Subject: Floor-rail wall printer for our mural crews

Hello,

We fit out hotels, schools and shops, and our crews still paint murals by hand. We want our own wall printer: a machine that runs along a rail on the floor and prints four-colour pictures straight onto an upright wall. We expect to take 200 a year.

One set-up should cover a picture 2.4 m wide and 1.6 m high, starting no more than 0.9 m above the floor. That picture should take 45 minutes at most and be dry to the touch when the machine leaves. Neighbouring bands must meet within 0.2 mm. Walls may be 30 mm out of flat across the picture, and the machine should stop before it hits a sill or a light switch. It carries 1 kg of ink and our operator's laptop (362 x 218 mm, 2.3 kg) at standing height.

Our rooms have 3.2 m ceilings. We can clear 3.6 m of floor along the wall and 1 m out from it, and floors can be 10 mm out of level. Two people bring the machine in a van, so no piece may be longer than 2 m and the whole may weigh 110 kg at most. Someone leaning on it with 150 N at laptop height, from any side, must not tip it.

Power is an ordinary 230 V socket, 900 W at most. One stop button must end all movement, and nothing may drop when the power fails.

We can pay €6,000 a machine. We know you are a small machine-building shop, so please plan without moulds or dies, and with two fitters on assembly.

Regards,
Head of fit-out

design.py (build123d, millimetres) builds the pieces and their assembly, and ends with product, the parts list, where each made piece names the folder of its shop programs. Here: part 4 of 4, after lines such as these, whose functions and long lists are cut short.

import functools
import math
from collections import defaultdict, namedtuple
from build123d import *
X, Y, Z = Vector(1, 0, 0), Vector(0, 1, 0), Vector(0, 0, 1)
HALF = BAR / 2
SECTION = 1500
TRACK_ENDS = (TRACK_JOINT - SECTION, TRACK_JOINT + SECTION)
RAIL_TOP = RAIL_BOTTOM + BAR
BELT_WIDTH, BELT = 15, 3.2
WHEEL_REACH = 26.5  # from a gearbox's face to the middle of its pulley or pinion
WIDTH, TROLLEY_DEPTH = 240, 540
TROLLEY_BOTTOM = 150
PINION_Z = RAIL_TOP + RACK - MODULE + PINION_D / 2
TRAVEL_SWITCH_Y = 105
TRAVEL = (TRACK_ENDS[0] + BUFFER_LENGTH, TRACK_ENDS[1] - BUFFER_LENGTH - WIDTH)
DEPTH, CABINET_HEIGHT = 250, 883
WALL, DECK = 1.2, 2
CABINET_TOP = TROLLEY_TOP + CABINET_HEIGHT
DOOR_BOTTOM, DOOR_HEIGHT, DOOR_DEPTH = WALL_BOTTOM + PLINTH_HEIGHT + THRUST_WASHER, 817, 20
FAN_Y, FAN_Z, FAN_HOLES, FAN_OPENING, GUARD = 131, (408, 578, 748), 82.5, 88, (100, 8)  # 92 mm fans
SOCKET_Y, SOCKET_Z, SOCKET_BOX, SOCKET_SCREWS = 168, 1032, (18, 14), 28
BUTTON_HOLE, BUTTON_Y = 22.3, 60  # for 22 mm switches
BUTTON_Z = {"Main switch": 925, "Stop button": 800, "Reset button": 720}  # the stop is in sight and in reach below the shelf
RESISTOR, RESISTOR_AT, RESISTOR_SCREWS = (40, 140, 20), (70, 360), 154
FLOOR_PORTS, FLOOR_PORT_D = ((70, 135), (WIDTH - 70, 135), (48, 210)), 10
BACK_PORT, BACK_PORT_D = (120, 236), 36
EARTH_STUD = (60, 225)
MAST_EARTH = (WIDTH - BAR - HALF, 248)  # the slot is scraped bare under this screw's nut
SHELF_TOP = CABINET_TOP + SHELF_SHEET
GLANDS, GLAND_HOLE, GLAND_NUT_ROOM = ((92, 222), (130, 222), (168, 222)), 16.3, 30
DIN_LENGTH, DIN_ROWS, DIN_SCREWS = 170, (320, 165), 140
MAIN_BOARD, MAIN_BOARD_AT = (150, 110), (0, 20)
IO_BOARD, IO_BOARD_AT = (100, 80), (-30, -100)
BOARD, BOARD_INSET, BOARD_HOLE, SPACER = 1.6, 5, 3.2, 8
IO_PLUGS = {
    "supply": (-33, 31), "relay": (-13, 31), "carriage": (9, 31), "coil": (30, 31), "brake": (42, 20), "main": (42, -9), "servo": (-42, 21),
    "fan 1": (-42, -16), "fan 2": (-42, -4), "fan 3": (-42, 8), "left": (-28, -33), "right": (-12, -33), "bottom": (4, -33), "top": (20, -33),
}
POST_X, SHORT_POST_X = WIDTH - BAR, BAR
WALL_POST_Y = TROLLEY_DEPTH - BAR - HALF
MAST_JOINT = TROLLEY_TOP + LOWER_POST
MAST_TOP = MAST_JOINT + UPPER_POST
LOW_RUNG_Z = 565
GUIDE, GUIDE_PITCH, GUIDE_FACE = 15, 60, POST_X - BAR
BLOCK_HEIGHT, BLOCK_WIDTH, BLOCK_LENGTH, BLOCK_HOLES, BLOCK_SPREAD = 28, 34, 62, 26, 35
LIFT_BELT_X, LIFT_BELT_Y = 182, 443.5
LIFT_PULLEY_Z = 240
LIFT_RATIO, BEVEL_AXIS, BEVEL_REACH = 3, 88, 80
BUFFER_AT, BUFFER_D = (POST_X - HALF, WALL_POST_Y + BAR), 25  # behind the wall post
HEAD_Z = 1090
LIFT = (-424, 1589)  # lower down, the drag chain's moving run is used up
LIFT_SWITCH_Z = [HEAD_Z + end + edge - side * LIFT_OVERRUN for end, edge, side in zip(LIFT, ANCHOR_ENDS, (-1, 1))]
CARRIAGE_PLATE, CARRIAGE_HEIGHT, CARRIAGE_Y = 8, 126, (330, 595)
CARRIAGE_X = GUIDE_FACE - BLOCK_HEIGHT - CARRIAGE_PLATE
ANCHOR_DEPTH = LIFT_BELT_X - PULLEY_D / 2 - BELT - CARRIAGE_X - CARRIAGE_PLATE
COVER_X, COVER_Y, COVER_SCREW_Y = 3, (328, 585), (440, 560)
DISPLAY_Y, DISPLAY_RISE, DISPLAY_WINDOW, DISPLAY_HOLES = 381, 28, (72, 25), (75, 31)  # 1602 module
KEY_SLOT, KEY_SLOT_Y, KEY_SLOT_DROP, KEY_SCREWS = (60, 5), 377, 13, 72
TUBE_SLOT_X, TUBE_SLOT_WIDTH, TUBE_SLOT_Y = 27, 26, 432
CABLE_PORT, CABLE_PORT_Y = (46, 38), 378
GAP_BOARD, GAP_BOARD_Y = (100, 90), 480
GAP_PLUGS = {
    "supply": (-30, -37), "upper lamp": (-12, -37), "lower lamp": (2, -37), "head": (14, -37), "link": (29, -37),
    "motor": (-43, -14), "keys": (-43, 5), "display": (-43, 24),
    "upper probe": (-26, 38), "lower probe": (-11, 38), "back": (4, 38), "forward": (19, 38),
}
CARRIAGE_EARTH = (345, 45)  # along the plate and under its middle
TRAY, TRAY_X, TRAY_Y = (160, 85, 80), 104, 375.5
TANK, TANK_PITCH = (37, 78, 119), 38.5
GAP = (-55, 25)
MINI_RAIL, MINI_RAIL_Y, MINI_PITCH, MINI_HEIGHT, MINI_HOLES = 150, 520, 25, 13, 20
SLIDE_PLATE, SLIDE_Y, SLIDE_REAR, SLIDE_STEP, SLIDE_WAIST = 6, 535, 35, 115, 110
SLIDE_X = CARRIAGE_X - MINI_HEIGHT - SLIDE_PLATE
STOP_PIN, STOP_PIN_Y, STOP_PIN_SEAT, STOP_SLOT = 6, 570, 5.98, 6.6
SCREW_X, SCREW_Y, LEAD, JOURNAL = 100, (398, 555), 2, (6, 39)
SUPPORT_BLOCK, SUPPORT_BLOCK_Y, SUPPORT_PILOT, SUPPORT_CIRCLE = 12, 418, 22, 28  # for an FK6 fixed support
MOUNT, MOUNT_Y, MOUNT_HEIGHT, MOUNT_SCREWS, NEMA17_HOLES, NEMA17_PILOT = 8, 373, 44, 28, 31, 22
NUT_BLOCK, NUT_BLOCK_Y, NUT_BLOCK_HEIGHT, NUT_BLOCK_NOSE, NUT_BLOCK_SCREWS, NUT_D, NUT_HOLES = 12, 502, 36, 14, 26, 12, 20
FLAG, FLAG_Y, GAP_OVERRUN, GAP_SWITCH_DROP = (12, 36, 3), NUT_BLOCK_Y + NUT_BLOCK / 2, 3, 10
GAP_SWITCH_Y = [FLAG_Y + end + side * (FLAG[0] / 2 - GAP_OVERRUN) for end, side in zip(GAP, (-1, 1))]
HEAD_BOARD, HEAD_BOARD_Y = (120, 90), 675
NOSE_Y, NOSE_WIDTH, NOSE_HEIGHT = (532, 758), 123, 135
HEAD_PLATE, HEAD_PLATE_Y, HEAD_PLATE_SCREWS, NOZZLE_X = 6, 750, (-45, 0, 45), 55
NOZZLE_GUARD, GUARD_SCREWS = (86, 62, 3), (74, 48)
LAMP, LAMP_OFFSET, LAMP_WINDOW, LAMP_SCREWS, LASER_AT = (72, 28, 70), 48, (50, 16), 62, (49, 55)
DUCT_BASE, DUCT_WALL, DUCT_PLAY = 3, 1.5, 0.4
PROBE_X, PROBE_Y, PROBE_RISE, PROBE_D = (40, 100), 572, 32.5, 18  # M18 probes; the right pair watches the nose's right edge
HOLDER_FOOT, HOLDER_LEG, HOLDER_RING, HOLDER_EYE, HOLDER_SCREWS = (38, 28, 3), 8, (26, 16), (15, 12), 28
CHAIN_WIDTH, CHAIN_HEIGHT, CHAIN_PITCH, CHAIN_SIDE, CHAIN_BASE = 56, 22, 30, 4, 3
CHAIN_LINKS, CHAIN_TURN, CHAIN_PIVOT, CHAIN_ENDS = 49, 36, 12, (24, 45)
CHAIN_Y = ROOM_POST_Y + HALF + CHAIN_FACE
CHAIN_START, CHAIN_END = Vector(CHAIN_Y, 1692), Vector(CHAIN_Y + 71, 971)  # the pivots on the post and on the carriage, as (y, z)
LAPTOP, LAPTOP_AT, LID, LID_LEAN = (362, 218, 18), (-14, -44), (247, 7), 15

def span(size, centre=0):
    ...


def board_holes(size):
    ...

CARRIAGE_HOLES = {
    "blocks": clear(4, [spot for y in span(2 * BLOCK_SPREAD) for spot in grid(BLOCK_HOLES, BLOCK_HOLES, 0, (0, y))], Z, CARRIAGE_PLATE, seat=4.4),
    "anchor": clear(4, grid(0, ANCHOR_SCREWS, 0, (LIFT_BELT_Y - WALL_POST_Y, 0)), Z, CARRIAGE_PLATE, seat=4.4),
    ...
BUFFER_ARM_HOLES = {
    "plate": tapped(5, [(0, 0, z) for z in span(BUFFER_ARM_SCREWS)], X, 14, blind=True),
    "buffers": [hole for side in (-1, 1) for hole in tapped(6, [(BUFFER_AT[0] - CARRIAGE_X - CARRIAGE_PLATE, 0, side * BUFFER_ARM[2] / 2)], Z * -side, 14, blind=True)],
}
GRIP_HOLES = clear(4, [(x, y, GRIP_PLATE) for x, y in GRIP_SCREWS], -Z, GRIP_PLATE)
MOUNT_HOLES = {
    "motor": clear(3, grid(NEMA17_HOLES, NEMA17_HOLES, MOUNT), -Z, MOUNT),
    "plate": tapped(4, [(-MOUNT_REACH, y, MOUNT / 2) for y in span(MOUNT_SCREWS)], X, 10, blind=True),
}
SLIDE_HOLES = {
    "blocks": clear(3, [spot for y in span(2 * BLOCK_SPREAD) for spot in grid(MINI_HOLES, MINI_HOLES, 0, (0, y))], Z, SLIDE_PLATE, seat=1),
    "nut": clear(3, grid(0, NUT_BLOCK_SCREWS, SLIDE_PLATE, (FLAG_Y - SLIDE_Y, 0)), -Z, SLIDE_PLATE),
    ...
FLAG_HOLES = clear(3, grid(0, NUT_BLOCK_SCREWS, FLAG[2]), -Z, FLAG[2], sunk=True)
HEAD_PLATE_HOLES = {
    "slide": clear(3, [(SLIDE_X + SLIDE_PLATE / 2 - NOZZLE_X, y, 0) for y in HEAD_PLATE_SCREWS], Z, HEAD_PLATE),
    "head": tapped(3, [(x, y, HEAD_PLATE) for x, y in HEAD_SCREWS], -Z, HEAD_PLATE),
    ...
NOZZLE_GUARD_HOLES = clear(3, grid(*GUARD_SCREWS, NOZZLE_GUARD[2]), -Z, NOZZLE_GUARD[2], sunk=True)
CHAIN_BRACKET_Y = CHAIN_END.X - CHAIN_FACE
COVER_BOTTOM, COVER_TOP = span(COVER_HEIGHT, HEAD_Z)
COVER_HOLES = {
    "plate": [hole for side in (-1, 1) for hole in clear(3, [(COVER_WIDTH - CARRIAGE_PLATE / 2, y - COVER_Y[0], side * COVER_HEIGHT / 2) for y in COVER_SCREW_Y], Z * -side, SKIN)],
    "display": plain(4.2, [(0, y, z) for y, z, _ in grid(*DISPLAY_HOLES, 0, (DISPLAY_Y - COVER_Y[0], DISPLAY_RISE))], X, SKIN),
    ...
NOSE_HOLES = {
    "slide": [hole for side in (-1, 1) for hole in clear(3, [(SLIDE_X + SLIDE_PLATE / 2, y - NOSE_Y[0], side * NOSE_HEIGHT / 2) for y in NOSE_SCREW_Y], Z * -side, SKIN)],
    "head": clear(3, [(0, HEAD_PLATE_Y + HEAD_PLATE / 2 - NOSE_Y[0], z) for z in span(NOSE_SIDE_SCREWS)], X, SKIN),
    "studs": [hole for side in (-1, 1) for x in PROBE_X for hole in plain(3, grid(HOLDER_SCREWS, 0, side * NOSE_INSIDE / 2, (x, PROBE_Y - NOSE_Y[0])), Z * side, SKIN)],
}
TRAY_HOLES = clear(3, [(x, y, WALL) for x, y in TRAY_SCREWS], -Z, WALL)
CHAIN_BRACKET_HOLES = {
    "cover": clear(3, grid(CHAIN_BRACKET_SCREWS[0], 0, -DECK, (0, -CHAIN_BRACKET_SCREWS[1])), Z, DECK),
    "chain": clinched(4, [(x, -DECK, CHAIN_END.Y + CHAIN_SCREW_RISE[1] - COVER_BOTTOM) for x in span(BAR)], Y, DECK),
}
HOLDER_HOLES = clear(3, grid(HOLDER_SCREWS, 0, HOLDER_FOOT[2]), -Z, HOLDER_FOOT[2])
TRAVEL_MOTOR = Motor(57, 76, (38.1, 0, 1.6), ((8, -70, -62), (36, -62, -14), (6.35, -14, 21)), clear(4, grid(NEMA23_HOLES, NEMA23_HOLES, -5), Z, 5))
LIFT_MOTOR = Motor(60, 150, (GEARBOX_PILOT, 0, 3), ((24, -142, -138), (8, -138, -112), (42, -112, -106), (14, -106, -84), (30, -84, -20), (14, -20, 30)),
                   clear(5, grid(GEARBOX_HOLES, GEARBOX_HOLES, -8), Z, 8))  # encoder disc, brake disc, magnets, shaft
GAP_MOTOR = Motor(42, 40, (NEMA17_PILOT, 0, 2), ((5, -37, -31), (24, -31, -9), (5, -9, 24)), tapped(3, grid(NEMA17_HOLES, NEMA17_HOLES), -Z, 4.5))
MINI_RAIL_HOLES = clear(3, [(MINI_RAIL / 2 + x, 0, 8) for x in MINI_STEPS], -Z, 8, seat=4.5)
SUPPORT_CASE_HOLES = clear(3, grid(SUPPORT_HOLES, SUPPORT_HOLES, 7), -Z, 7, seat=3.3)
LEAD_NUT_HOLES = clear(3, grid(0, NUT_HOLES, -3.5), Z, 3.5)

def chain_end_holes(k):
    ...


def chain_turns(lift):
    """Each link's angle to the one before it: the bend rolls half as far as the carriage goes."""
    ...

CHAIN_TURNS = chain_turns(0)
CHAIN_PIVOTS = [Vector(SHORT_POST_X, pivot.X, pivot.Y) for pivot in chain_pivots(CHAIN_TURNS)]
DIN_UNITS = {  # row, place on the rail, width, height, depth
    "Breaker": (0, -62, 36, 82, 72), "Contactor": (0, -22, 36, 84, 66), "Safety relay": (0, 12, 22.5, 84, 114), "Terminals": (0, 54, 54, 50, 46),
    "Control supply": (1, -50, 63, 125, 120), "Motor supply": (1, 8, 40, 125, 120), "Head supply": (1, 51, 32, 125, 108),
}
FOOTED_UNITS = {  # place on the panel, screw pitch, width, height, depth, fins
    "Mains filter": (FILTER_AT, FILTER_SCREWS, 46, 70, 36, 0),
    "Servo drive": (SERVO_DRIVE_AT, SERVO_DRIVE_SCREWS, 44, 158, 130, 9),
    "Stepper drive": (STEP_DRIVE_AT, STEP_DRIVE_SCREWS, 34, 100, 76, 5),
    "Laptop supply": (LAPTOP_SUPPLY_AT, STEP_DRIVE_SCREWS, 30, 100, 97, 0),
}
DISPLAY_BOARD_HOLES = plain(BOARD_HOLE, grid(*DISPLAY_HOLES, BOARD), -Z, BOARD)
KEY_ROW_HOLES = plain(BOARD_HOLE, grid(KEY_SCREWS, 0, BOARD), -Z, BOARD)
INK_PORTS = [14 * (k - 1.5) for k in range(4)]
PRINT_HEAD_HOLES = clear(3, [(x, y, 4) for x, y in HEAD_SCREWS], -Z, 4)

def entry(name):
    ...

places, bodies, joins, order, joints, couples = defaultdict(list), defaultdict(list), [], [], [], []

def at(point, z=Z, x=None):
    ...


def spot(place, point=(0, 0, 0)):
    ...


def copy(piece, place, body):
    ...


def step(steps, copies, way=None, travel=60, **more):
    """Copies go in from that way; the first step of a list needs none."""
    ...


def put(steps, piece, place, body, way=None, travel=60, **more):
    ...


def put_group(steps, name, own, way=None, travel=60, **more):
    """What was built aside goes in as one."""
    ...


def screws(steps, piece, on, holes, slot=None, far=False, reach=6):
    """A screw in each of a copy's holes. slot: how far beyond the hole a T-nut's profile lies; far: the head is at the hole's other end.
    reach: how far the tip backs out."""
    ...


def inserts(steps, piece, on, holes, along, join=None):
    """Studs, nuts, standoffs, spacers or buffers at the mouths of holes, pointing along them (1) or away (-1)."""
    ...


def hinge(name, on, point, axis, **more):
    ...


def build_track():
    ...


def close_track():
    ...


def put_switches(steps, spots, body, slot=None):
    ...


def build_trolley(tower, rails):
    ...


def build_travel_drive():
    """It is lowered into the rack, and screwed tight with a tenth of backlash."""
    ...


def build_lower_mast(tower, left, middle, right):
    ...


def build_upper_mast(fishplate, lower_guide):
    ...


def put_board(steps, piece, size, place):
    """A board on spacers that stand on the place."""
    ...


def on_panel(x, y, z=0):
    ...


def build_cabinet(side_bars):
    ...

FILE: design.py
def build_nose_slide():
    """The slide plate with the lead screw, the head, the lamps and the head's board."""
    steps = []
    slide = put(steps, "Slide plate", at((SLIDE_X, SLIDE_Y, HEAD_Z), X, Y), "nose")
    place = at((SCREW_X, NUT_BLOCK_Y, HEAD_Z), Y, -X)
    put(steps, "Nut block", place, "nose", -X)
    screws(steps, "Sunk screw M3x16", put(steps, "Gap flag", at((SLIDE_X + SLIDE_PLATE, FLAG_Y, HEAD_Z), X, Y), "nose", X), FLAG_HOLES)
    nut, _ = step(steps, [copy("Lead nut", place, "nose"), copy("Lead screw", at((SCREW_X, SCREW_Y[0], HEAD_Z), Y), "gap rotor")], -Y, 70)
    screws(steps, "Button screw M3x12", nut, LEAD_NUT_HOLES)
    support, seat = [], at((SCREW_X, SUPPORT_BLOCK_Y + SUPPORT_BLOCK, HEAD_Z), Y, -X)
    put(support, "Support block", seat * Pos(0, 0, -SUPPORT_BLOCK), "carriage")
    case, _ = step(support, [copy("Support case", seat, "carriage"), copy("Support ring", seat, "gap rotor")], Y, 30)
    screws(support, "Cap screw M3x12", case, SUPPORT_CASE_HOLES)
    put_group(steps, "screw support", support, -Y, 50)
    inserts(steps, "Board spacer", slide, SLIDE_HOLES["board"], -1)
    put_board(steps, "Head board", HEAD_BOARD, at((SLIDE_X, HEAD_BOARD_Y, HEAD_Z), -X, Y))

    front = []
    plate = put(front, "Head plate", at((NOZZLE_X, HEAD_PLATE_Y + HEAD_PLATE, HEAD_Z), -Y, X), "nose")
    inside = plate.place * Pos(0, 0, HEAD_PLATE)
    pins = step(front, [copy("Datum pin", plate.place * Pos(hole.at), "nose") for hole in HEAD_PLATE_HOLES["datums"]], -Y, 15)
    joins.extend([pin.name, plate.name, "press"] for pin in pins)
    head = put(front, "Print head", inside, "nose", -Y)
    screws(front, "Button screw M3x8", head, PRINT_HEAD_HOLES)
    for damper in step(front, [copy("Damper", inside * Pos(x, 0, 24), "nose") for x in INK_PORTS], -Y, 20):
        joins.append([damper.name, head.name, "press"])
    for turn in (0, 180):
        duct = put(front, "Lamp duct", inside * Rot(Z=turn) * Pos(0, LAMP_OFFSET, 0), "nose", -Y)
        put(front, "UV lamp", duct.place * Pos(0, 0, DUCT_BASE), "nose", -Y, 100)
    screws(front, "Button screw M3x16", plate, HEAD_PLATE_HOLES["lamps"])
    put(front, "Laser", inside * Pos(*LASER_AT, 0), "nose", -Y, 20)
    joins.append([put(front, "Heater", inside * Pos(48, 0, 0), "nose", -Y, 20).name, plate.name, "glue"])
    guard = put(front, "Nozzle guard", at(plate.place.position, Y, X), "nose", Y, 20)
    screws(front, "Sunk screw M3x8", guard, NOZZLE_GUARD_HOLES)
    put_group(steps, "head", front, Y, 100)
    screws(steps, "Button screw M3x12", plate, HEAD_PLATE_HOLES["slide"])
    return slide, steps


LINKS = [f"link {k + 1}" for k in range(CHAIN_LINKS)]


def hang_chain():
    fixed, moving = copy("Chain post end", at(CHAIN_PIVOTS[0], X, Z), "tower"), copy("Chain carriage end", at(CHAIN_PIVOTS[-1], X, Z), "carriage")
    links = []
    for k, (name, on, turn, start, end) in enumerate(zip(LINKS, ["tower", *LINKS], CHAIN_TURNS, CHAIN_PIVOTS, CHAIN_PIVOTS[1:])):
        links.append(copy("Inner link" if k % 2 else "Outer link", at(start, X, end - start), name))
        hinge(name, on, start, X, range=[-turn, CHAIN_TURN - turn], limp=True)
    step(order, [fixed, *links, moving], -X, 100)
    screws(order, "Black button screw M4x10", fixed, chain_end_holes(0), slot=0)
    screws(order, "Button screw M4x8", moving, chain_end_holes(1))


def stroke(start, end, speed=750):
    pace = int(math.copysign(2 * CHAIN_PITCH, end - start))
    return [{"move": {"lift": lift, **{name: round(turn - rest, 4) for name, turn, rest in zip(LINKS, chain_turns(lift), CHAIN_TURNS)}}, "seconds": abs(pace) / speed, "steady": True}
            for lift in range(start + pace, end + pace, pace)]


def build_carriage():
    base = []
    plate = put(base, "Carriage plate", at((CARRIAGE_X, WALL_POST_Y, HEAD_Z), X, Y), "carriage")
    anchor = put(base, "Belt anchor", at((CARRIAGE_X + CARRIAGE_PLATE, LIFT_BELT_Y, HEAD_Z), X, Y), "carriage", X)
    screws(base, "Cap screw M4x12", plate, CARRIAGE_HOLES["anchor"])
    joins.append([put(base, "Stop pin", at((CARRIAGE_X + CARRIAGE_PLATE, STOP_PIN_Y, HEAD_Z), -X), "carriage", -X, 30).name, plate.name, "press"])
    for z in span(2 * BLOCK_SPREAD, HEAD_Z):
        screws(base, "Cap screw M3x10", put(base, "Gap guide", at((CARRIAGE_X, MINI_RAIL_Y - MINI_RAIL / 2, z), -X, Y), "carriage", -X), MINI_RAIL_HOLES)
    put_switches(base, [at((CARRIAGE_X, y, HEAD_Z - GAP_SWITCH_DROP), -X, Z) for y in GAP_SWITCH_Y], "carriage")
    screws(base, "Button screw M4x6", plate, CARRIAGE_HOLES["earth"])
    arm = put(base, "Buffer arm", Pos(CARRIAGE_X + CARRIAGE_PLATE, BUFFER_AT[1], HEAD_Z), "carriage", X)
    screws(base, "Cap screw M5x20", plate, CARRIAGE_HOLES["arm"])
    for hole in BUFFER_ARM_HOLES["buffers"]:
        inserts(base, "Lift buffer", arm, [hole], -1)
    put_group(order, "carriage base", base, -X, 100)
    screws(order, "Cap screw M4x8", plate, CARRIAGE_HOLES["blocks"])
    grip = put(order, "Grip plate", anchor.place * Pos(0, 0, ANCHOR_DEPTH + BELT), "carriage", -Y)
    screws(order, "Button screw M4x16", grip, GRIP_HOLES)

    step(order, [copy("Gap block", at((CARRIAGE_X, SLIDE_Y, z), -X, Y), "nose") for z in span(2 * BLOCK_SPREAD, HEAD_Z)], Y, 100)
    slide, own = build_nose_slide()
    put_group(order, "slide", own, -X, 150)
    screws(order, "Cap screw M3x8", slide, SLIDE_HOLES["blocks"])
    screws(order, "Cap screw M4x16", plate, CARRIAGE_HOLES["support"])

    drive, place = [], at((SCREW_X, MOUNT_Y, HEAD_Z), Y, -X)
    mount = put(drive, "Motor mount", place, "carriage")
    step(drive, [copy("Gap stator", place, "carriage"), copy("Gap rotor", place, "gap rotor")], -Y, 40)
    screws(drive, "Button screw M3x12", mount, MOUNT_HOLES["motor"])
    coupling = put(drive, "Coupling", at((SCREW_X, SCREW_Y[0] - 13.5, HEAD_Z), Y, X), "gap rotor", Y, 30)
    put(drive, "Set screw M4x6", at(spot(coupling.place, (-8.5, 0, 6)), -X), "gap rotor", -X, 12)
    put_group(order, "gap drive", drive, path=[[0, -15, 0], [-100, 0, 0]])
    screws(order, "Cap screw M4x16", plate, CARRIAGE_HOLES["mount"])
    put(order, "Set screw M4x6", at(spot(coupling.place, (-9, 0, 20)), -X), "gap rotor", -X, 12)
    hinge("gap rotor", "carriage", spot(place, (0, 0, -20)), Y)
    couples.append({"follows": "gap rotor", "drive": "gap", "ratio": -360 / LEAD, "between": ["Lead screw-1", "Lead nut-1"], "unit": True})

    shell = []
    cover = put(shell, "Carriage cover", Pos(COVER_X, COVER_Y[0], HEAD_Z), "carriage")
    inserts(shell, "Cover standoff", cover, COVER_HOLES["display"] + COVER_HOLES["keys"] + COVER_HOLES["board"], 1, "press")
    for holes in (COVER_HOLES["tray"], COVER_HOLES["chain"]):
        inserts(shell, "Clinch nut M3", cover, holes, -1, "press")
    put(shell, "Port edging", Pos(SHORT_POST_X, CABLE_PORT_Y, COVER_BOTTOM), "carriage", -Z, 15)
    screws(shell, "Button screw M3x6", put(shell, "Key row", at((COVER_X + SPACER, KEY_SLOT_Y, HEAD_Z - KEY_SLOT_DROP), X, Y), "carriage", X, 30), KEY_ROW_HOLES)
    screws(shell, "Button screw M3x6", put(shell, "Display", at((COVER_X + SPACER, DISPLAY_Y, HEAD_Z + DISPLAY_RISE), X, Y), "carriage", X, 30), DISPLAY_BOARD_HOLES)
    screws(shell, "Button screw M3x6", put(shell, "Gap board", at((COVER_X + SPACER, GAP_BOARD_Y, HEAD_Z), X, Y), "carriage", X, 30), board_holes(GAP_BOARD))
    bracket = put(shell, "Chain bracket", Pos(SHORT_POST_X, CHAIN_BRACKET_Y, COVER_BOTTOM), "carriage", -Z)
    screws(shell, "Button screw M3x6", bracket, CHAIN_BRACKET_HOLES["cover"])
    inserts(shell, "Clinch nut M4", bracket, CHAIN_BRACKET_HOLES["chain"], -1, "press")
    put_group(order, "cover", shell, -X, 160)
    screws(order, "Button screw M3x8", cover, COVER_HOLES["plate"])
    tray = put(order, "Tank tray", Pos(TRAY_X, TRAY_Y, COVER_TOP), "carriage", Z)
    screws(order, "Button screw M3x6", tray, TRAY_HOLES)
    for tank in step(order, [copy("Ink tank", tray.place * Pos(TANK_PITCH * (k - 1.5), 0, WALL), "carriage") for k in range(4)], Z, 100):
        joins.append([tank.name, tray.name, "rests"])

    hang_chain()

    sleeve = []
    nose = put(sleeve, "Nose cover", Pos(0, NOSE_Y[0], HEAD_Z), "nose")
    for holes in (NOSE_HOLES["studs"][:4], NOSE_HOLES["studs"][4:]):
        inserts(sleeve, "Holder stud", nose, holes, 1, "press")
    put_group(order, "nose cover", sleeve, Y, 240)
    screws(order, "Button screw M3x8", nose, NOSE_HOLES["slide"] + NOSE_HOLES["head"])
    for x, out in [(x, out) for x in PROBE_X for out in (Z, -Z)]:
        holder = put(order, "Probe holder", at(Vector(x, PROBE_Y, HEAD_Z) + out * (NOSE_HEIGHT / 2), out, Y.cross(out)), "nose", out, 20)
        step(order, [copy("Lock nut M3", holder.place * Pos(hole.at), "nose") for hole in HOLDER_HOLES], out, 8)
        probe, place = [], at(spot(holder.place, (0, 0, PROBE_RISE)), Y, X)
        put(probe, "Probe", place, "nose")
        put(probe, "Probe nut", place * Pos(0, 0, HOLDER_RING[1] / 2), "nose", Y, 30)
        put_group(order, f"probe {len(places['Probe'])}", probe, Y, 90)
        put(order, "Probe nut", place * Pos(0, 0, -HOLDER_RING[1] / 2 - 4), "nose", -Y, 70)


PLUG_AT, FERRITE_AT = Vector(900, -420, 18), Vector(-25, 162, 912)


def build():
    rails, tower = build_track(), []
    left, middle, right = build_trolley(tower, rails)
    fishplate, lower_guide = build_lower_mast(tower, left, middle, right)
    put_group(order, "trolley", tower, X, TRACK_ENDS[1] + 20)
    build_travel_drive()
    close_track()
    build_upper_mast(fishplate, lower_guide)
    build_cabinet((left, right))
    build_carriage()
    joins.append([put(order, "Laptop", Pos(*LAPTOP_AT, SHELF_TOP), "tower", path=[[0, 0, 10], [0, -DEPTH - 50, 0]]).name, "Shelf-1", "rests"])
    put(order, "Ferrite", Pos(FERRITE_AT), "tower", -X)
    put(order, "Mains plug", Pos(PLUG_AT), "track", Z)


def copies(name):
    shape = entry(name)[0]()
    return [place * shape for place in places[name]]


# ---------------------------------------------------------------- leads and ink tubes

BLACK_LEAD, GREY_LEAD, EARTH_LEAD, RED_LEAD, MAINS_LEAD = "black rubber", "grey plastic", "#6aa51e plastic", "#b3261e plastic", "#d9c24a plastic"
RED_AND_BLACK = (RED_LEAD, BLACK_LEAD)
BEND = 3.6  # diameters
POLE_RISE = 24
LANE_X, LANE_Y, LANE_PITCH, LANE_COUNT = 231, 197, (8, 6), 14  # the loom beside the panel
LEFT_LANE_X = 34
SLOT_LANE = (6, 5)  # aside and deep: under a slot's lip, past the rungs' screws

def lead(d, finish, *path, slack=False):
    """A lead through its corners, which are rounded; a body's name holds for the corners after it. slack: it hangs in wide curves."""
    body, corners = "tower", []
    for item in path:
        if isinstance(item, str):
            body = item
        else:
            corners.append((body, Vector(item)))
    legs = [b - a for (_, a), (_, b) in zip(corners, corners[1:])]
    wanted = [0, *(max(d, (SECTION if slack else BEND * d) * math.tan(math.radians(a.get_angle(b) / 2))) for a, b in zip(legs, legs[1:])), 0]
    share = [min(1, leg.length / (a + b or 1)) for leg, a, b in zip(legs, wanted, wanted[1:])]
    reach = [0, *(want * min(a, b) for want, a, b in zip(wanted[1:], share, share[1:])), 0]
    through = []
    for leg, (on, start), (onto, end), near, far in zip(legs, corners, corners[1:], reach, reach[1:]):
        way = leg.normalized()
        for body, point in ((on, start + way * near), (onto, end - way * far)):
            if not through or (point - Vector(through[-1][1])).length > d / 2:
                through.append([body, [round(v, 1) for v in point], [round(v, 3) for v in way]])
    return {"d": d, "finish": finish, "through": through}


def twin(d, finishes, *path):
    """Two cores side by side."""
    cores = []
    for side, finish in zip((-1, 1), finishes):
        core = lead(d, finish, *path)
        for k, (_, point, way) in enumerate(core["through"]):
            aside = Vector(1, 1, 1) * (0.4 * d * side)
            if k in (0, len(core["through"]) - 1):
                aside -= Vector(way) * aside.dot(Vector(way))
            point[:] = [round(v, 1) for v in Vector(point) + aside]
        cores.append(core)
    return cores


def tail(point, way, length=POLE_RISE):
    """A lead's end, and the straight on which it leaves."""
    return [Vector(point), Vector(point) + way * length]


def pole(name, side, across, depth, rise=POLE_RISE):
    """A terminal in the top (1) or the bottom (-1) of a unit on the panel."""
    if name in DIN_UNITS:
        row, x, _, height, _ = DIN_UNITS[name]
        y = DIN_ROWS[row]
    else:
        (x, y), _, _, height, _, _ = FOOTED_UNITS[name]
    return tail(spot(on_panel(x + across, y + side * height / 2, depth)), Z * side, rise)


def io_plug(name):
    return [spot(on_panel(*IO_BOARD_AT, SPACER + BOARD), IO_PLUGS[name])]


def main_plug(x, side):
    return [spot(on_panel(*MAIN_BOARD_AT, SPACER + 10), (x, side * (MAIN_BOARD[1] / 2 - 6)))]


def gap_plug(name, rise):
    """A plug on the gap board, as the end of a lead."""
    y, z = GAP_PLUGS[name]
    return tail((COVER_X + SPACER + BOARD, GAP_BOARD_Y + y, HEAD_Z + z), X, rise)[::-1]


def head_plug(y, side, rise):
    return tail((SLIDE_X - SPACER - 10, HEAD_BOARD_Y + y, HEAD_Z + side * (HEAD_BOARD[1] / 2 - 6)), -X, rise)


def via(start, lane, end):
    """From one end across to an upright lane, along it, and across to the other end. A plug on a board first stands out as far as the lane."""
    start, end = ([*some, Vector(some[0].X, lane[1], some[0].Z)] if len(some) == 1 else some for some in (start, end))
    return [*start, (*lane, Vector(start[-1]).Z), (*lane, Vector(end[-1]).Z), *reversed(end)]


def bridge(start, end):
    return [*start, *reversed(end)]


def button_back(name):
    return Vector(WIDTH - 42, BUTTON_Y, BUTTON_Z[name])


def from_button(name):
    back = button_back(name)
    return [*tail(back, -X), back + Vector(-POLE_RISE, 40), back + Vector(20, 40)]


def cabinet_leads():
    switch, resistor = button_back("Main switch"), Vector(WIDTH - WALL - RESISTOR[2] / 2, RESISTOR_AT[0] + 12, RESISTOR_AT[1] + RESISTOR[1] / 2)
    port, stud = Vector(BACK_PORT[0], DEPTH, BACK_PORT[1]), Vector(EARTH_STUD[0], DEPTH - 12, EARTH_STUD[1])
    socket = Vector(LIFT_BELT_X - LIFT_MOTOR.frame / 2 - 6, LIFT_BELT_Y - WHEEL_REACH - BEVEL_AXIS, LIFT_PULLEY_Z + BEVEL_REACH + LIFT_MOTOR.length - 10)

    def from_servo(y, x, z):
        inside = port + Vector(x, -60, z)
        return [socket + Y * y, (inside.X, socket.Y + y, socket.Z), (inside.X, socket.Y + y, inside.Z), inside]

    def from_lift_switch(level, x, z):
        top, inside, y = Vector(POST_X - HALF + 3, WALL_POST_Y - HALF - 4, level - 6), port + Vector(9, -70 - z, z), WALL_POST_Y - HALF - 4
        # The upper switch's lead runs down inside the wall post's outer slot, where the rungs shut it in, away from the belt.
        lane_x, lane_y = x + SLOT_LANE[0], WALL_POST_Y - HALF + SLOT_LANE[1]
        aside = [top - Z * 20, (x, y, level - 60), (x, lane_y, level - 100), (lane_x, lane_y, level - 140),
                 (lane_x, lane_y, LOW_RUNG_Z - 60), (x, lane_y, LOW_RUNG_Z - 100), (x, y, LOW_RUNG_Z - 140)] if x != top.X else []
        return [top, *aside, (x, y, 340 + z), (inside.X, y, 340 + z), (inside.X, y - 60, inside.Z), inside]

    def from_travel_switch(x, hole, top):
        start = Vector(x, TRAVEL_SWITCH_Y + 6, TROLLEY_BOTTOM - 4)
        return [start, (x, hole[1], start.Z), (*hole, start.Z), (*hole, top)]

    loom = [
        (6, BLACK_LEAD, pole("Breaker", -1, 0, 45), pole("Mains filter", 1, 0, 22)),
        (6, BLACK_LEAD, pole("Mains filter", -1, 0, 22), pole("Terminals", -1, 18, 22, 22)),
        (5, BLACK_LEAD, pole("Terminals", -1, 9, 28, 28), pole("Control supply", -1, 0, 60)),
        (5, BLACK_LEAD, pole("Terminals", -1, 0, 22, 34), pole("Head supply", -1, 0, 85, 30)),
        (5, BLACK_LEAD, pole("Terminals", -1, -9, 14, 46), pole("Laptop supply", 1, 0, 70)),
        (5, BLACK_LEAD, pole("Contactor", -1, 9, 36, 36), pole("Servo drive", 1, -8, 110, 32)),
        (5, BLACK_LEAD, pole("Contactor", -1, -9, 52), pole("Motor supply", -1, 0, 75)),
        (4, RED_LEAD, pole("Motor supply", 1, 0, 70), pole("Stepper drive", 1, -6, 55)),
        (5, RED_LEAD, pole("Control supply", 1, 0, 88), io_plug("supply")),
        (3, RED_LEAD, pole("Contactor", 1, 9, 44), io_plug("coil")),
        (4, GREY_LEAD, main_plug(-10, -1), pole("Servo drive", 1, -8, 80)),
        (4, GREY_LEAD, main_plug(15, -1), pole("Stepper drive", 1, -6, 30, 16)),
        (3, BLACK_LEAD, from_servo(0, 9, 7), io_plug("brake")),
        (2.5, BLACK_LEAD, from_lift_switch(LIFT_SWITCH_Z[0], POST_X - HALF + 3, 0), io_plug("bottom")),
        (2.5, BLACK_LEAD, from_lift_switch(LIFT_SWITCH_Z[1], POST_X + HALF, -6), io_plug("top")),
        (2.5, BLACK_LEAD, from_travel_switch(HALF, FLOOR_PORTS[0], 248), io_plug("left")),
        (2.5, BLACK_LEAD, from_travel_switch(WIDTH - HALF, FLOOR_PORTS[1], 256), io_plug("right")),
        (4, RED_LEAD, pole("Safety relay", -1, 0, 104), io_plug("relay")),
        (4, GREY_LEAD, from_button("Stop button"), pole("Safety relay", 1, 0, 104, 18)),
        (4, GREY_LEAD, from_button("Reset button"), pole("Safety relay", 1, 6, 92, 14)),
        (3, GREY_LEAD, pole("Servo drive", 1, -8, 30, 16), io_plug("servo")),
        (5, BLACK_LEAD, pole("Servo drive", 1, -8, 55, 40), tail(resistor, Z, 30)),
        (3, GREY_LEAD, tail(resistor - Y * 24, Z, 45), pole("Safety relay", -1, 6, 88, 18)),
    ]
    leads = [lead(d, finish, *via(start, (LANE_X - LANE_PITCH[0] * (k // LANE_COUNT), LANE_Y - LANE_PITCH[1] * (k % LANE_COUNT)), end))
             for k, (d, finish, start, end) in enumerate(loom)]

    breaker, stepper, hole = pole("Breaker", 1, 0, 45), pole("Stepper drive", -1, -6, 45, 40), FLOOR_PORTS[2]
    motor = Vector(WIDTH / 2 - TRAVEL_MOTOR.frame / 2 - 6, hole[1], PINION_Z)
    (io,), (main,) = io_plug("main"), main_plug(45, -1)
    leads += [
        lead(6, BLACK_LEAD, *tail(switch + Vector(0, 5, 5), -X, switch.X - breaker[0].X), (breaker[0].X, BUTTON_Y + 5, breaker[1].Z), *reversed(breaker)),
        lead(5, BLACK_LEAD, *bridge(pole("Terminals", 1, -9, 22, 41), pole("Contactor", 1, -9, 28))),
        lead(5, GREY_LEAD, *bridge(tail(io, -Y, 36), tail(main, -Y, 28))),
        lead(3, GREY_LEAD, *bridge(pole("Contactor", -1, 14, 58, 14), pole("Safety relay", -1, -6, 70, 14))),
        lead(5, BLACK_LEAD, *stepper, (*hole, stepper[1].Z), (*hole, motor.Z), motor),
    ]
    for d, y, x, z, depth in ((6, 5, -9, -5, 70), (5, -5, -9, 4, 45)):  # the servo's power and its encoder
        drive = pole("Servo drive", -1, -8, depth)[0]
        *outside, inside = from_servo(y, x, z)
        leads.append(lead(d, BLACK_LEAD, *outside, (inside.X, drive.Y, inside.Z), (drive.X, drive.Y, inside.Z), drive))
    for k, z in enumerate(FAN_Z):
        fan = Vector(WALL + 6 + 6 * k, FAN_Y + 46, z)
        (plug,), y = io_plug(f"fan {k + 1}"), fan.Y + 14 + 5 * k
        leads += twin(1.6, RED_AND_BLACK, fan, (fan.X, y, z), (fan.X, y, plug.Z), (plug.X, y, plug.Z), plug)
    usb = tail((16, SOCKET_Y, SOCKET_Z), X, LEFT_LANE_X - 16)
    (plug,) = main_plug(-20, 1)
    leads += [
        lead(4, GREY_LEAD, *usb, (LEFT_LANE_X, SOCKET_Y, plug.Z), (plug.X, SOCKET_Y, plug.Z), plug),
        lead(3, EARTH_LEAD, *via(pole("Terminals", -1, -22, 14), (LEFT_LANE_X, 226), tail(stud, -Y, 24))),
        lead(3, EARTH_LEAD, *tail(stud + Vector(2, 4, 0), X), (stud.X + 40, 232, 204), (152, 232, 204), *reversed(tail((MAST_EARTH[0] - 5, DEPTH - WALL - 2, MAST_EARTH[1]), -X, 30))),
        lead(3, EARTH_LEAD, *tail(stud + Vector(-2, 4, 0), -X, 16), (stud.X - 18, 70, 205), (30, 45, 290), "door", *reversed(tail((EARTH_STUD[0], DOOR_DEPTH / 2 + 1, DOOR_BOTTOM + 12), Z, 45))),
    ]
    return leads


def through_gland(k, inside=36, outside=60):
    return [Vector(*GLANDS[k], CABINET_TOP - inside), Vector(*GLANDS[k], SHELF_TOP + outside)]


def outside_leads():
    switch, laptop = button_back("Main switch") - Vector(0, 4, 4), Vector(LAPTOP_AT[0], LAPTOP_AT[1] + LAPTOP[1], SHELF_TOP + 14)
    (under, over), hang = through_gland(1), (-72, 183, 1000)
    mains = lead(7, MAINS_LEAD, *tail(switch, -X, 50), (switch.X - 50, switch.Y, under.Z), under, over, (85, 203, over.Z), (35, 200, SHELF_TOP + 5), (-76, 186, SHELF_TOP + 5), hang)
    hanging = lead(7, MAINS_LEAD, hang, (-66, 178, 880), (-118, 186, 540), (-290, 145, 335), (-500, 122, 165), (-660, 58, 141), (-668, -40, 124), (-620, -170, 4), (-420, -200, 4),
                   "track", (-30, -145, 4), (250, -280, 4), (600, PLUG_AT.Y, 4), PLUG_AT - X * 120, PLUG_AT - X * 40, slack=True)
    mains["through"] += hanging["through"][1:]
    supply = pole("Laptop supply", 1, 0, 40)
    under, over = through_gland(2, outside=105)
    return [
        mains,
        lead(3, EARTH_LEAD, (switch.X - 50, switch.Y, 990), (switch.X - 50, switch.Y + 20, 1020), *reversed(pole("Terminals", 1, 0, 28))),  # the mains lead's earth core
        lead(4, GREY_LEAD, *tail((-5, SOCKET_Y, SOCKET_Z), -X, 18), FERRITE_AT + Z * 40, FERRITE_AT - Z * 12, (-25, 124, 836), (-62, 150, 885), (-112, 218, 980), (-108, 224, 1085), (-40, 220, 1165), (12, 222, 1150),
             *reversed(tail(laptop + X * 26, Y, 48))),
        lead(4, BLACK_LEAD, *via(supply, (LANE_X - 18, 195), [under, under - Y * 20 + X * 10])[:-1], under, over, (372, 210, over.Z), (425, 205, 1150), (428, 190, 1105), *reversed(tail(laptop + Vector(LAPTOP[0], -14), X, 45))),
    ]


def chain_lead(d, finish, before, x, level, after):
    """From the cabinet, through every link of the chain at x, and up through the carriage's port to that level."""
    aside = X * (x - SHORT_POST_X)
    whole = lead(d, finish, *before, CHAIN_PIVOTS[0] + aside)
    for name, start, end in zip(LINKS, CHAIN_PIVOTS, CHAIN_PIVOTS[1:]):
        whole["through"].append([name, [round(v, 1) for v in (start + end) / 2 + aside], [round(v, 3) for v in (end - start).normalized()]])
    whole["through"] += lead(d, finish, "carriage", CHAIN_PIVOTS[-1] + aside, (x, CHAIN_END.X, HEAD_Z + level), *after)["through"]
    return whole


def carriage_leads():
    def riser(d, finish, start, lane, x, chain_x, level, after):
        up = [(x, DEPTH - 5, CABINET_TOP - 18), (x, DEPTH - 5, MAST_JOINT + 8), (chain_x, CHAIN_Y, MAST_JOINT + 8)]
        return chain_lead(d, finish, [*via(start, lane, [Vector(*lane, CABINET_TOP - 34)] * 2)[:-2], *up], chain_x, level, after)

    under, over = through_gland(0)
    rising = [*via(io_plug("carriage"), (LEFT_LANE_X + 3, 143), [under, under])[:-2], under, over, (80, 245, 1280), (78, 245, 1500), (92, 243, 1680), (84, 240, 1738), (56, 258, 1756), (47, CHAIN_Y, 1750)]
    link, screw = gap_plug("link", 41), Vector(CARRIAGE_X - 2.2, CARRIAGE_EARTH[0], HEAD_Z - CARRIAGE_EARTH[1])
    leads = [
        chain_lead(5, BLACK_LEAD, rising, 47, GAP_PLUGS["supply"][1], gap_plug("supply", 34)),
        riser(3.5, "#e07b18 plastic", main_plug(-45, 1), (LEFT_LANE_X, 190), LEFT_LANE_X, 26, -2,
              [(66, 440, HEAD_Z - 2), (66, 520, HEAD_Z - 30), "nose", (66, 590, HEAD_Z + 30), *reversed(head_plug(-36, 1, 31))]),
        riser(3.5, RED_LEAD, pole("Head supply", 1, 0, 30), (LEFT_LANE_X + 5.5, 200), LEFT_LANE_X + 5.5, 33, -10,
              [(73, 440, HEAD_Z - 10), (73, 520, HEAD_Z - 36), "nose", (73, 590, HEAD_Z + 24), *reversed(head_plug(-24, 1, 24))]),
        riser(3, EARTH_LEAD, pole("Terminals", 1, 12, 14), (LEFT_LANE_X + 10.5, 212), LEFT_LANE_X + 10.5, 40, -CARRIAGE_EARTH[1], [screw - X * 40, screw]),
        riser(3.5, GREY_LEAD, main_plug(-32, 1), (LEFT_LANE_X, 180), 61, 54, -54, [(54, link[0].Y - 30, HEAD_Z - 54), *link]),
        lead(3, RED_LEAD, "carriage", *reversed(gap_plug("head", 46)), (58, 530, HEAD_Z + 15), "nose", (58, 590, HEAD_Z - 45), *reversed(head_plug(-36, -1, 36))),
    ]
    for name, side, x, bight in (("upper lamp", 1, 47, 45), ("lower lamp", -1, 36, 15)):
        lamp = Vector(NOZZLE_X - 24, HEAD_PLATE_Y - DUCT_BASE - LAMP[2], HEAD_Z + side * LAMP_OFFSET)
        leads.append(lead(4, RED_LEAD, "carriage", *reversed(gap_plug(name, x - COVER_X - SPACER)), (x, 530, HEAD_Z - side * bight), "nose", (x, 590, lamp.Z), *reversed(tail(lamp, -Y, 40))))

    motor = Vector(SCREW_X + GAP_MOTOR.frame / 2 + 3, MOUNT_Y - GAP_MOTOR.length + 10, HEAD_Z - 8)
    back, forward = (Vector(CARRIAGE_X - 4, y - 6, HEAD_Z - GAP_SWITCH_DROP + 16) for y in GAP_SWITCH_Y)
    upper, lower = (Vector(PROBE_X[0], PROBE_Y - 72, HEAD_Z + side * (NOSE_HEIGHT / 2 + PROBE_RISE)) for side in (1, -1))
    display = Vector(COVER_X + SPACER + 7, DISPLAY_Y + 15, HEAD_Z + DISPLAY_RISE)
    keys = Vector(display.X, KEY_SLOT_Y + 18, HEAD_Z - KEY_SLOT_DROP)
    leads += [
        lead(3, BLACK_LEAD, "carriage", *tail(motor, -Z, 28), (60, 410, motor.Z - 28), *gap_plug("motor", 30)),
        lead(2.5, BLACK_LEAD, "carriage", *tail(back, -Y, 9), (back.X, back.Y - 9, HEAD_Z + 32), (SCREW_X, back.Y - 9, HEAD_Z + 35), *gap_plug("back", 60)),  # behind the drawn-back slide
        lead(2.5, BLACK_LEAD, "carriage", *tail(forward, -Y, 40), (forward.X, 456, HEAD_Z + 17), (forward.X, 424, HEAD_Z + 28), (100, 424, HEAD_Z + 28), *gap_plug("forward", 66)),
        lead(3, GREY_LEAD, "carriage", *bridge(tail(display, X, 22), gap_plug("display", 27)[::-1])),
        lead(3, GREY_LEAD, "carriage", *bridge(tail(keys, X, 14), gap_plug("keys", 19)[::-1])),
        lead(4, BLACK_LEAD, "nose", *tail(upper, -Y, 18), "carriage", (16, 425, 1238), (16, 384, 1244), (16, 384, COVER_TOP + 24), (16, 424, COVER_TOP + 24), (32, 441, COVER_TOP + 8), *gap_plug("upper probe", 20)),
        lead(4, BLACK_LEAD, "nose", *tail(lower, -Y, 36), "carriage", (30, 432, 968), (20, 389, 968), (20, 389, COVER_BOTTOM + 20), (44, 450, HEAD_Z + 10), *gap_plug("lower probe", 32)),
        *(lead(4, BLACK_LEAD, "nose", *tail(left + X * (PROBE_X[1] - PROBE_X[0]), -Y, 18), left + Vector(26, -18), left + Vector(26, 26), left + Vector(7.5, 26))
          for left in (upper, lower)),  # from the right-hand probes into their neighbours' twin plugs
    ]

    inside = Vector(NOZZLE_X, HEAD_PLATE_Y, HEAD_Z)
    leads += [
        *twin(1.6, RED_AND_BLACK, "nose", *head_plug(-12, 1, 16), inside + Vector(26, -87, LASER_AT[1]), *reversed(tail(inside + Vector(LASER_AT[0], -32, LASER_AT[1]), -Y, 55))),
        *twin(1.6, RED_AND_BLACK, "nose", *head_plug(-24, -1, 12), (91, 660, HEAD_Z - 15), (91, 740, HEAD_Z - 15), (103, 740, HEAD_Z - 15), inside + Vector(48, -1.5, -15)),
        *twin(1, ["white plastic"] * 2, "nose", *head_plug(-12, -1, 18), (79, 663, HEAD_Z - 26), *reversed(tail(inside + Vector(12, -14, -19), -Z, 7))),  # the head's flat cables
    ]
    for k, x in enumerate(INK_PORTS):  # the tubes cross over the tanks and drop at the tray's left end, clear of the mast's top plate
        outlet, slot_x = Vector(TRAY_X + TANK_PITCH * (k - 1.5), TRAY_Y + 20, COVER_TOP + WALL + TANK[2] + 1.5), TUBE_SLOT_X - 8 + 4 * k
        over = Vector(slot_x, outlet.Y + 4 * k, outlet.Z + 12)
        leads.append(lead(3, "black plastic", "carriage", *tail(outlet, Z, 12), *([over + X * (outlet.X - slot_x - 24)] if k else []), over, (slot_x, 452, over.Z), (slot_x, 452, COVER_TOP - 10),
                          (slot_x, 540, COVER_TOP - 10), (slot_x + 8, 570, HEAD_Z - 20), "nose", *reversed(tail(inside + Vector(x, -74), -Y, 30))))
    return leads


def cables():
    return cabinet_leads() + outside_leads() + carriage_leads()


if __name__ == "__main__":
    build()
    assembly = Compound(children=[
        *copies("Track rail"),  # Track rail
        *copies("Track tie"),  # Track tie
        *copies("Side bar"),  # Side bar
        *copies("Cross bar"),  # Cross bar
        *copies("Middle bar"),  # Middle bar
        *copies("Room post"),  # Room post
        *copies("Wall post"),  # Wall post
        *copies("Short post"),  # Short post
        *copies("Upper room post"),  # Upper room post
        *copies("Upper wall post"),  # Upper wall post
        *copies("Rung"),  # Rung
        *copies("Post tie"),  # Post tie
        *copies("Splice bar"),  # Splice bar
        *copies("End plate"),  # End plate
        *copies("Limit flag"),  # Limit flag
        *copies("Roller plate"),  # Roller plate
        *copies("Roller"),  # Roller
        *copies("Guide roller"),  # Guide roller
        *copies("Axle"),  # Axle
        *copies("Eccentric axle"),  # Eccentric axle
        *copies("Wheel hanger"),  # Wheel hanger
        *copies("Travel bracket"),  # Travel bracket
        *copies("Pinion guard"),  # Pinion guard
        *copies("Gusset"),  # Gusset
        *copies("Fishplate"),  # Fishplate
        *copies("Lower nut bar"),  # Lower nut bar
        *copies("Upper nut bar"),  # Upper nut bar
        *copies("Lift bracket"),  # Lift bracket
        *copies("Nip guard"),  # Nip guard
        *copies("Lift stop"),  # Lift stop
        *copies("Top plate"),  # Top plate
        *copies("Idler fork"),  # Idler fork
        *copies("Mast cover"),  # Mast cover
        *copies("Cabinet floor"),  # Cabinet floor
        *copies("Cabinet top"),  # Cabinet top
        *copies("Cabinet back"),  # Cabinet back
        *copies("Fan side"),  # Fan side
        *copies("Vent side"),  # Vent side
        *copies("Plinth"),  # Plinth
        *copies("Door"),  # Door
        *copies("Spacer sleeve"),  # Spacer sleeve
        *copies("Shelf"),  # Shelf
        *copies("Panel"),  # Panel
        *copies("IO board"),  # IO board
        *copies("Gap board"),  # Gap board
        *copies("Carriage plate"),  # Carriage plate
        *copies("Belt anchor"),  # Belt anchor
        *copies("Grip plate"),  # Grip plate
        *copies("Motor mount"),  # Motor mount
        *copies("Nut block"),  # Nut block
        *copies("Slide plate"),  # Slide plate
        *copies("Gap flag"),  # Gap flag
        *copies("Head plate"),  # Head plate
        *copies("Nozzle guard"),  # Nozzle guard
        *copies("Carriage cover"),  # Carriage cover
        *copies("Nose cover"),  # Nose cover
        *copies("Tank tray"),  # Tank tray
        *copies("Chain bracket"),  # Chain bracket
        *copies("Probe holder"),  # Probe holder
        *copies("Guide rail"),  # Guide rail
        *copies("Foot block"),  # Foot block
        *copies("Buffer arm"),  # Buffer arm
        *copies("Support block"),  # Support block
        *copies("Lamp duct"),  # Lamp duct
        *copies("T-nut M3"),  # T-nut M3
        *copies("T-nut M4"),  # T-nut M4
        *copies("T-nut M6"),  # T-nut M6
        *copies("T-nut M8"),  # T-nut M8
        *copies("Thin nut M8"),  # Thin nut M8
        *copies("Lock nut M3"),  # Lock nut M3
        *copies("Lock nut M4"),  # Lock nut M4
        *copies("Lock nut M5"),  # Lock nut M5
        *copies("Lock nut M8"),  # Lock nut M8
        *copies("Clinch nut M3"),  # Clinch nut M3
        *copies("Clinch nut M4"),  # Clinch nut M4
        *copies("Clinch nut M5"),  # Clinch nut M5
        *copies("Holder stud"),  # Holder stud
        *copies("Gland nut"),  # Gland nut
        *copies("Gland"),  # Gland
        *copies("Thrust washer"),  # Thrust washer
        *copies("Clip"),  # Clip
        *copies("Stop pin"),  # Stop pin
        *copies("Dowel"),  # Dowel
        *copies("Datum pin"),  # Datum pin
        *copies("Magnet"),  # Magnet
        *copies("Weld nut"),  # Weld nut
        *copies("Earth stud"),  # Earth stud
        *copies("Panel standoff"),  # Panel standoff
        *copies("Cover standoff"),  # Cover standoff
        *copies("Bearing inner"),  # Bearing inner
        *copies("Bearing outer"),  # Bearing outer
        *copies("Board spacer"),  # Board spacer
        *copies("Track buffer"),  # Track buffer
        *copies("Lift buffer"),  # Lift buffer
        *copies("Grommet"),  # Grommet
        *copies("Small grommet"),  # Small grommet
        *copies("Port edging"),  # Port edging
        *copies("Notch edging"),  # Notch edging
        *copies("Levelling foot"),  # Levelling foot
        *copies("Castor fork"),  # Castor fork
        *copies("Castor wheel"),  # Castor wheel
        *copies("Wheel hub"),  # Wheel hub
        *copies("Load wheel"),  # Load wheel
        *copies("Pulley"),  # Pulley
        *copies("Top pulley hub"),  # Top pulley hub
        *copies("Top pulley"),  # Top pulley
        *copies("Rack"),  # Rack
        *copies("Rack pinion"),  # Rack pinion
        *copies("Lift belt"),  # Lift belt
        *copies("Travel gearbox"),  # Travel gearbox
        *copies("Travel output"),  # Travel output
        *copies("Travel sun"),  # Travel sun
        *copies("Travel stator"),  # Travel stator
        *copies("Travel rotor"),  # Travel rotor
        *copies("Lift gearbox"),  # Lift gearbox
        *copies("Lift output"),  # Lift output
        *copies("Lift input"),  # Lift input
        *copies("Lift stator"),  # Lift stator
        *copies("Lift rotor"),  # Lift rotor
        *copies("Gap stator"),  # Gap stator
        *copies("Gap rotor"),  # Gap rotor
        *copies("Coupling"),  # Coupling
        *copies("Support case"),  # Support case
        *copies("Support ring"),  # Support ring
        *copies("Lead screw"),  # Lead screw
        *copies("Lead nut"),  # Lead nut
        *copies("Lower guide"),  # Lower guide
        *copies("Upper guide"),  # Upper guide
        *copies("Guide block"),  # Guide block
        *copies("Gap guide"),  # Gap guide
        *copies("Gap block"),  # Gap block
        *copies("Limit switch"),  # Limit switch
        *copies("Chain post end"),  # Chain post end
        *copies("Chain carriage end"),  # Chain carriage end
        *copies("Outer link"),  # Outer link
        *copies("Inner link"),  # Inner link
        *copies("Fan"),  # Fan
        *copies("Fan guard"),  # Fan guard
        *copies("Latch case"),  # Latch case
        *copies("Latch handle"),  # Latch handle
        *copies("Latch cam"),  # Latch cam
        *copies("USB socket"),  # USB socket
        *copies("Stop button"),  # Stop button
        *copies("Main switch"),  # Main switch
        *copies("Reset button"),  # Reset button
        *copies("Switch nut"),  # Switch nut
        *copies("DIN rail"),  # DIN rail
        *copies("Breaker"),  # Breaker
        *copies("Contactor"),  # Contactor
        *copies("Safety relay"),  # Safety relay
        *copies("Braking resistor"),  # Braking resistor
        *copies("Terminals"),  # Terminals
        *copies("Control supply"),  # Control supply
        *copies("Motor supply"),  # Motor supply
        *copies("Head supply"),  # Head supply
        *copies("Mains filter"),  # Mains filter
        *copies("Servo drive"),  # Servo drive
        *copies("Stepper drive"),  # Stepper drive
        *copies("Laptop supply"),  # Laptop supply
        *copies("Main board"),  # Main board
        *copies("Head board"),  # Head board
        *copies("Mains plug"),  # Mains plug
        *copies("Laptop"),  # Laptop
        *copies("Ferrite"),  # Ferrite
        *copies("Display"),  # Display
        *copies("Key row"),  # Key row
        *copies("Ink tank"),  # Ink tank
        *copies("Print head"),  # Print head
        *copies("Damper"),  # Damper
        *copies("Nozzle cap"),  # Nozzle cap
        *copies("Syringe"),  # Syringe
        *copies("UV lamp"),  # UV lamp
        *copies("Laser"),  # Laser
        *copies("Heater"),  # Heater
        *copies("Probe"),  # Probe
        *copies("Probe nut"),  # Probe nut
        *copies("Black button screw M4x10"),  # Black button screw M4x10
        *copies("Black button screw M4x16"),  # Black button screw M4x16
        *copies("Black button screw M6x12"),  # Black button screw M6x12
        *copies("Black button screw M6x16"),  # Black button screw M6x16
        *copies("Black button screw M6x20"),  # Black button screw M6x20
        *copies("Black button screw M8x35"),  # Black button screw M8x35
        *copies("Bright cap screw M8x40"),  # Bright cap screw M8x40
        *copies("Button screw M3x12"),  # Button screw M3x12
        *copies("Button screw M3x16"),  # Button screw M3x16
        *copies("Button screw M3x5"),  # Button screw M3x5
        *copies("Button screw M3x6"),  # Button screw M3x6
        *copies("Button screw M3x8"),  # Button screw M3x8
        *copies("Button screw M4x10"),  # Button screw M4x10
        *copies("Button screw M4x12"),  # Button screw M4x12
        *copies("Button screw M4x16"),  # Button screw M4x16
        *copies("Button screw M4x20"),  # Button screw M4x20
        *copies("Button screw M4x6"),  # Button screw M4x6
        *copies("Button screw M4x8"),  # Button screw M4x8
        *copies("Button screw M5x20"),  # Button screw M5x20
        *copies("Button screw M5x25"),  # Button screw M5x25
        *copies("Button screw M5x8"),  # Button screw M5x8
        *copies("Button screw M6x10"),  # Button screw M6x10
        *copies("Button screw M8x16"),  # Button screw M8x16
        *copies("Button screw M8x25"),  # Button screw M8x25
        *copies("Button screw M8x40"),  # Button screw M8x40
        *copies("Cap screw M3x10"),  # Cap screw M3x10
        *copies("Cap screw M3x12"),  # Cap screw M3x12
        *copies("Cap screw M3x8"),  # Cap screw M3x8
        *copies("Cap screw M4x12"),  # Cap screw M4x12
        *copies("Cap screw M4x16"),  # Cap screw M4x16
        *copies("Cap screw M4x18"),  # Cap screw M4x18
        *copies("Cap screw M4x30"),  # Cap screw M4x30
        *copies("Cap screw M4x8"),  # Cap screw M4x8
        *copies("Cap screw M5x12"),  # Cap screw M5x12
        *copies("Cap screw M5x16"),  # Cap screw M5x16
        *copies("Cap screw M5x20"),  # Cap screw M5x20
        *copies("Locking screw M8x35"),  # Locking screw M8x35
        *copies("Set screw M4x6"),  # Set screw M4x6
        *copies("Set screw M6x10"),  # Set screw M6x10
        *copies("Sunk screw M3x16"),  # Sunk screw M3x16
        *copies("Sunk screw M3x8"),  # Sunk screw M3x8
    ])

    product = {
        "name": "Floor-rail vertical wall mural printer",
        "yearly": 200,
        "pieces": {name: entry(name)[1] for name in places},
        "bodies": dict(bodies),
        "joins": joins,
        "joints": [
            {"name": "travel", "type": "slide", "on": "track", "moves": "tower", "at": [WIDTH / 2, TROLLEY_DEPTH / 2, RAIL_TOP], "axis": [1, 0, 0], "range": list(TRAVEL)},
            {"name": "lift", "type": "slide", "on": "tower", "moves": "carriage", "at": [GUIDE_FACE - GUIDE / 2, WALL_POST_Y, HEAD_Z], "axis": [0, 0, 1], "range": list(LIFT)},
            {"name": "gap", "type": "slide", "on": "carriage", "moves": "nose", "at": [CARRIAGE_X - 4, SLIDE_Y, HEAD_Z], "axis": [0, 1, 0], "range": list(GAP)},
            *joints,
        ],
        "stops": [
            {"joint": "travel", "at": TRAVEL[0], "between": ["Side bar-1", "Track buffer-1"]},
            {"joint": "travel", "at": TRAVEL[1], "between": ["Side bar-2", "Track buffer-2"]},
            {"joint": "lift", "at": LIFT[0], "between": ["Lift buffer-1", "Lift stop-1"]},
            {"joint": "lift", "at": LIFT[1], "between": ["Lift buffer-2", "Lift stop-2"]},
            *({"joint": "gap", "at": end, "between": ["Slide plate-1", "Stop pin-1"]} for end in GAP),
        ],
        "loops": [{"between": [LINKS[-1], "carriage"], "at": list(CHAIN_PIVOTS[-1]), "axis": [1, 0, 0]}],
        "couples": couples,
        # Travel: at 1.5 A the stepper gives 0.95 N m, and 0.68 at speed; 10:1 at 94% on a radius of 15.9. A step is ramped at 0.3 m/s2, which takes 25 N.
        # Lift: 1.27 N m, 3:1, on a radius of 15.9; the current is limited to the 55 N a tooth that 10 teeth of the belt carry, and the main board lets it gain speed at 1 g at most. Gap: 0.2 and 0.4 N m on a lead of 2.
        "drives": [
            {"joint": "travel", "by": ["Travel stator-1", "Travel rotor-1"], "rated": 400, "peak": 560, "speed": 100},
            {"joint": "lift", "by": ["Lift stator-1", "Lift rotor-1"], "rated": 220, "peak": 550, "speed": 800, "brake": True},
            {"joint": "gap", "by": ["Gap stator-1", "Gap rotor-1"], "rated": 150, "peak": 300, "speed": 20},
        ],
        "tools": [{"on": "Print head-1", "at": [NOZZLE_X, HEAD_PLATE_Y + HEAD_PLATE + NOZZLE_GUARD[2] - 0.5, HEAD_Z], "payload_kg": 1}],
        # Mains, 230 V 4 A: plug, yellow lead, main switch, breaker, filter, terminals; from there to the 19 V, 24 V and 42 V supplies,
        #   and through the contactor to the servo drive and the 48 V supply. Earth studs on cabinet and door; earth leads to screws of their own on mast and carriage.
        # 230 V, 8.4 A peak: servo drive to the lift motor; the encoder has its own lead. The drive's chopper puts each down stroke's 100 J into the braking resistor.
        #   The resistor's thermal switch lies, by a lead of its own, in series with one channel of the stop circuit, and so drops the contactor.
        # 48 V 2.5 A: stepper drive to the travel motor, 1.5 A a phase. Both drives take step, direction and enable from the main board and answer with ready.
        # 24 V 10 A: I/O board, with a fuse each for the fans (1 A), the four limit switches (0.5 A), the main board (1 A), and the carriage's logic and heater (2 A).
        # RUN, 24 V behind the safety relay: contactor coil and brake (1 A), and by 1.5 mm2 in the chain to the gap board: gap motor (1 A), lamps (5 A).
        # 42 V 1.6 A: by its own lead in the chain to the head board, which feeds the head and the laser. 19 V 3.4 A: laptop.
        # Stop: both contacts of the button go to the safety relay, which drops RUN and holds it off until the button is out, the contactor's mirror contact
        #   has closed and reset is pressed. Main board and gap board read RUN, end the job, and start again only on the operator's command.
        # Brake, 0.3 A: it opens only on RUN and the servo drive's own brake output, which comes on once the motor holds and goes off on any trip.
        # Gap board: four probes, two to a lead, and two limit switches (0.5 A), display, keys, and a switch for each lamp; the trailing lamp burns, 3.3 A, only during a pass.
        # Link, in the chain: RS-485 between main board and gap board, and a halt line that opens on an obstacle, a gap limit or a broken wire.
        #   From 800 mm/s the lift halts in 17 ms and 7 mm of braking, 21 of the 32.5 mm that a probe looks ahead of the nose.
        # Print data: laptop, USB socket, main board, chain, head board.
        "cables": cables(),
        "order": order,
        "show": [
            {"move": {"gap": -50}, "seconds": 0.5},
            {"move": {"travel": -600}, "seconds": 1.5},
            {"move": {"gap": 0}, "seconds": 0.5},
            *stroke(0, 1020),
            {"move": {"travel": -583, "gap": -6}, "seconds": 0.3},
            *stroke(1020, 0),
            {"move": {"travel": -566, "gap": 0}, "seconds": 0.3},
            *stroke(0, 600),
        ],
        "spec": {"grams": 87500, "volts": 230, "watts": 900, "hot": {"Heater-1": 45}, "size": [None, None, MAST_TOP + 16]},
    }
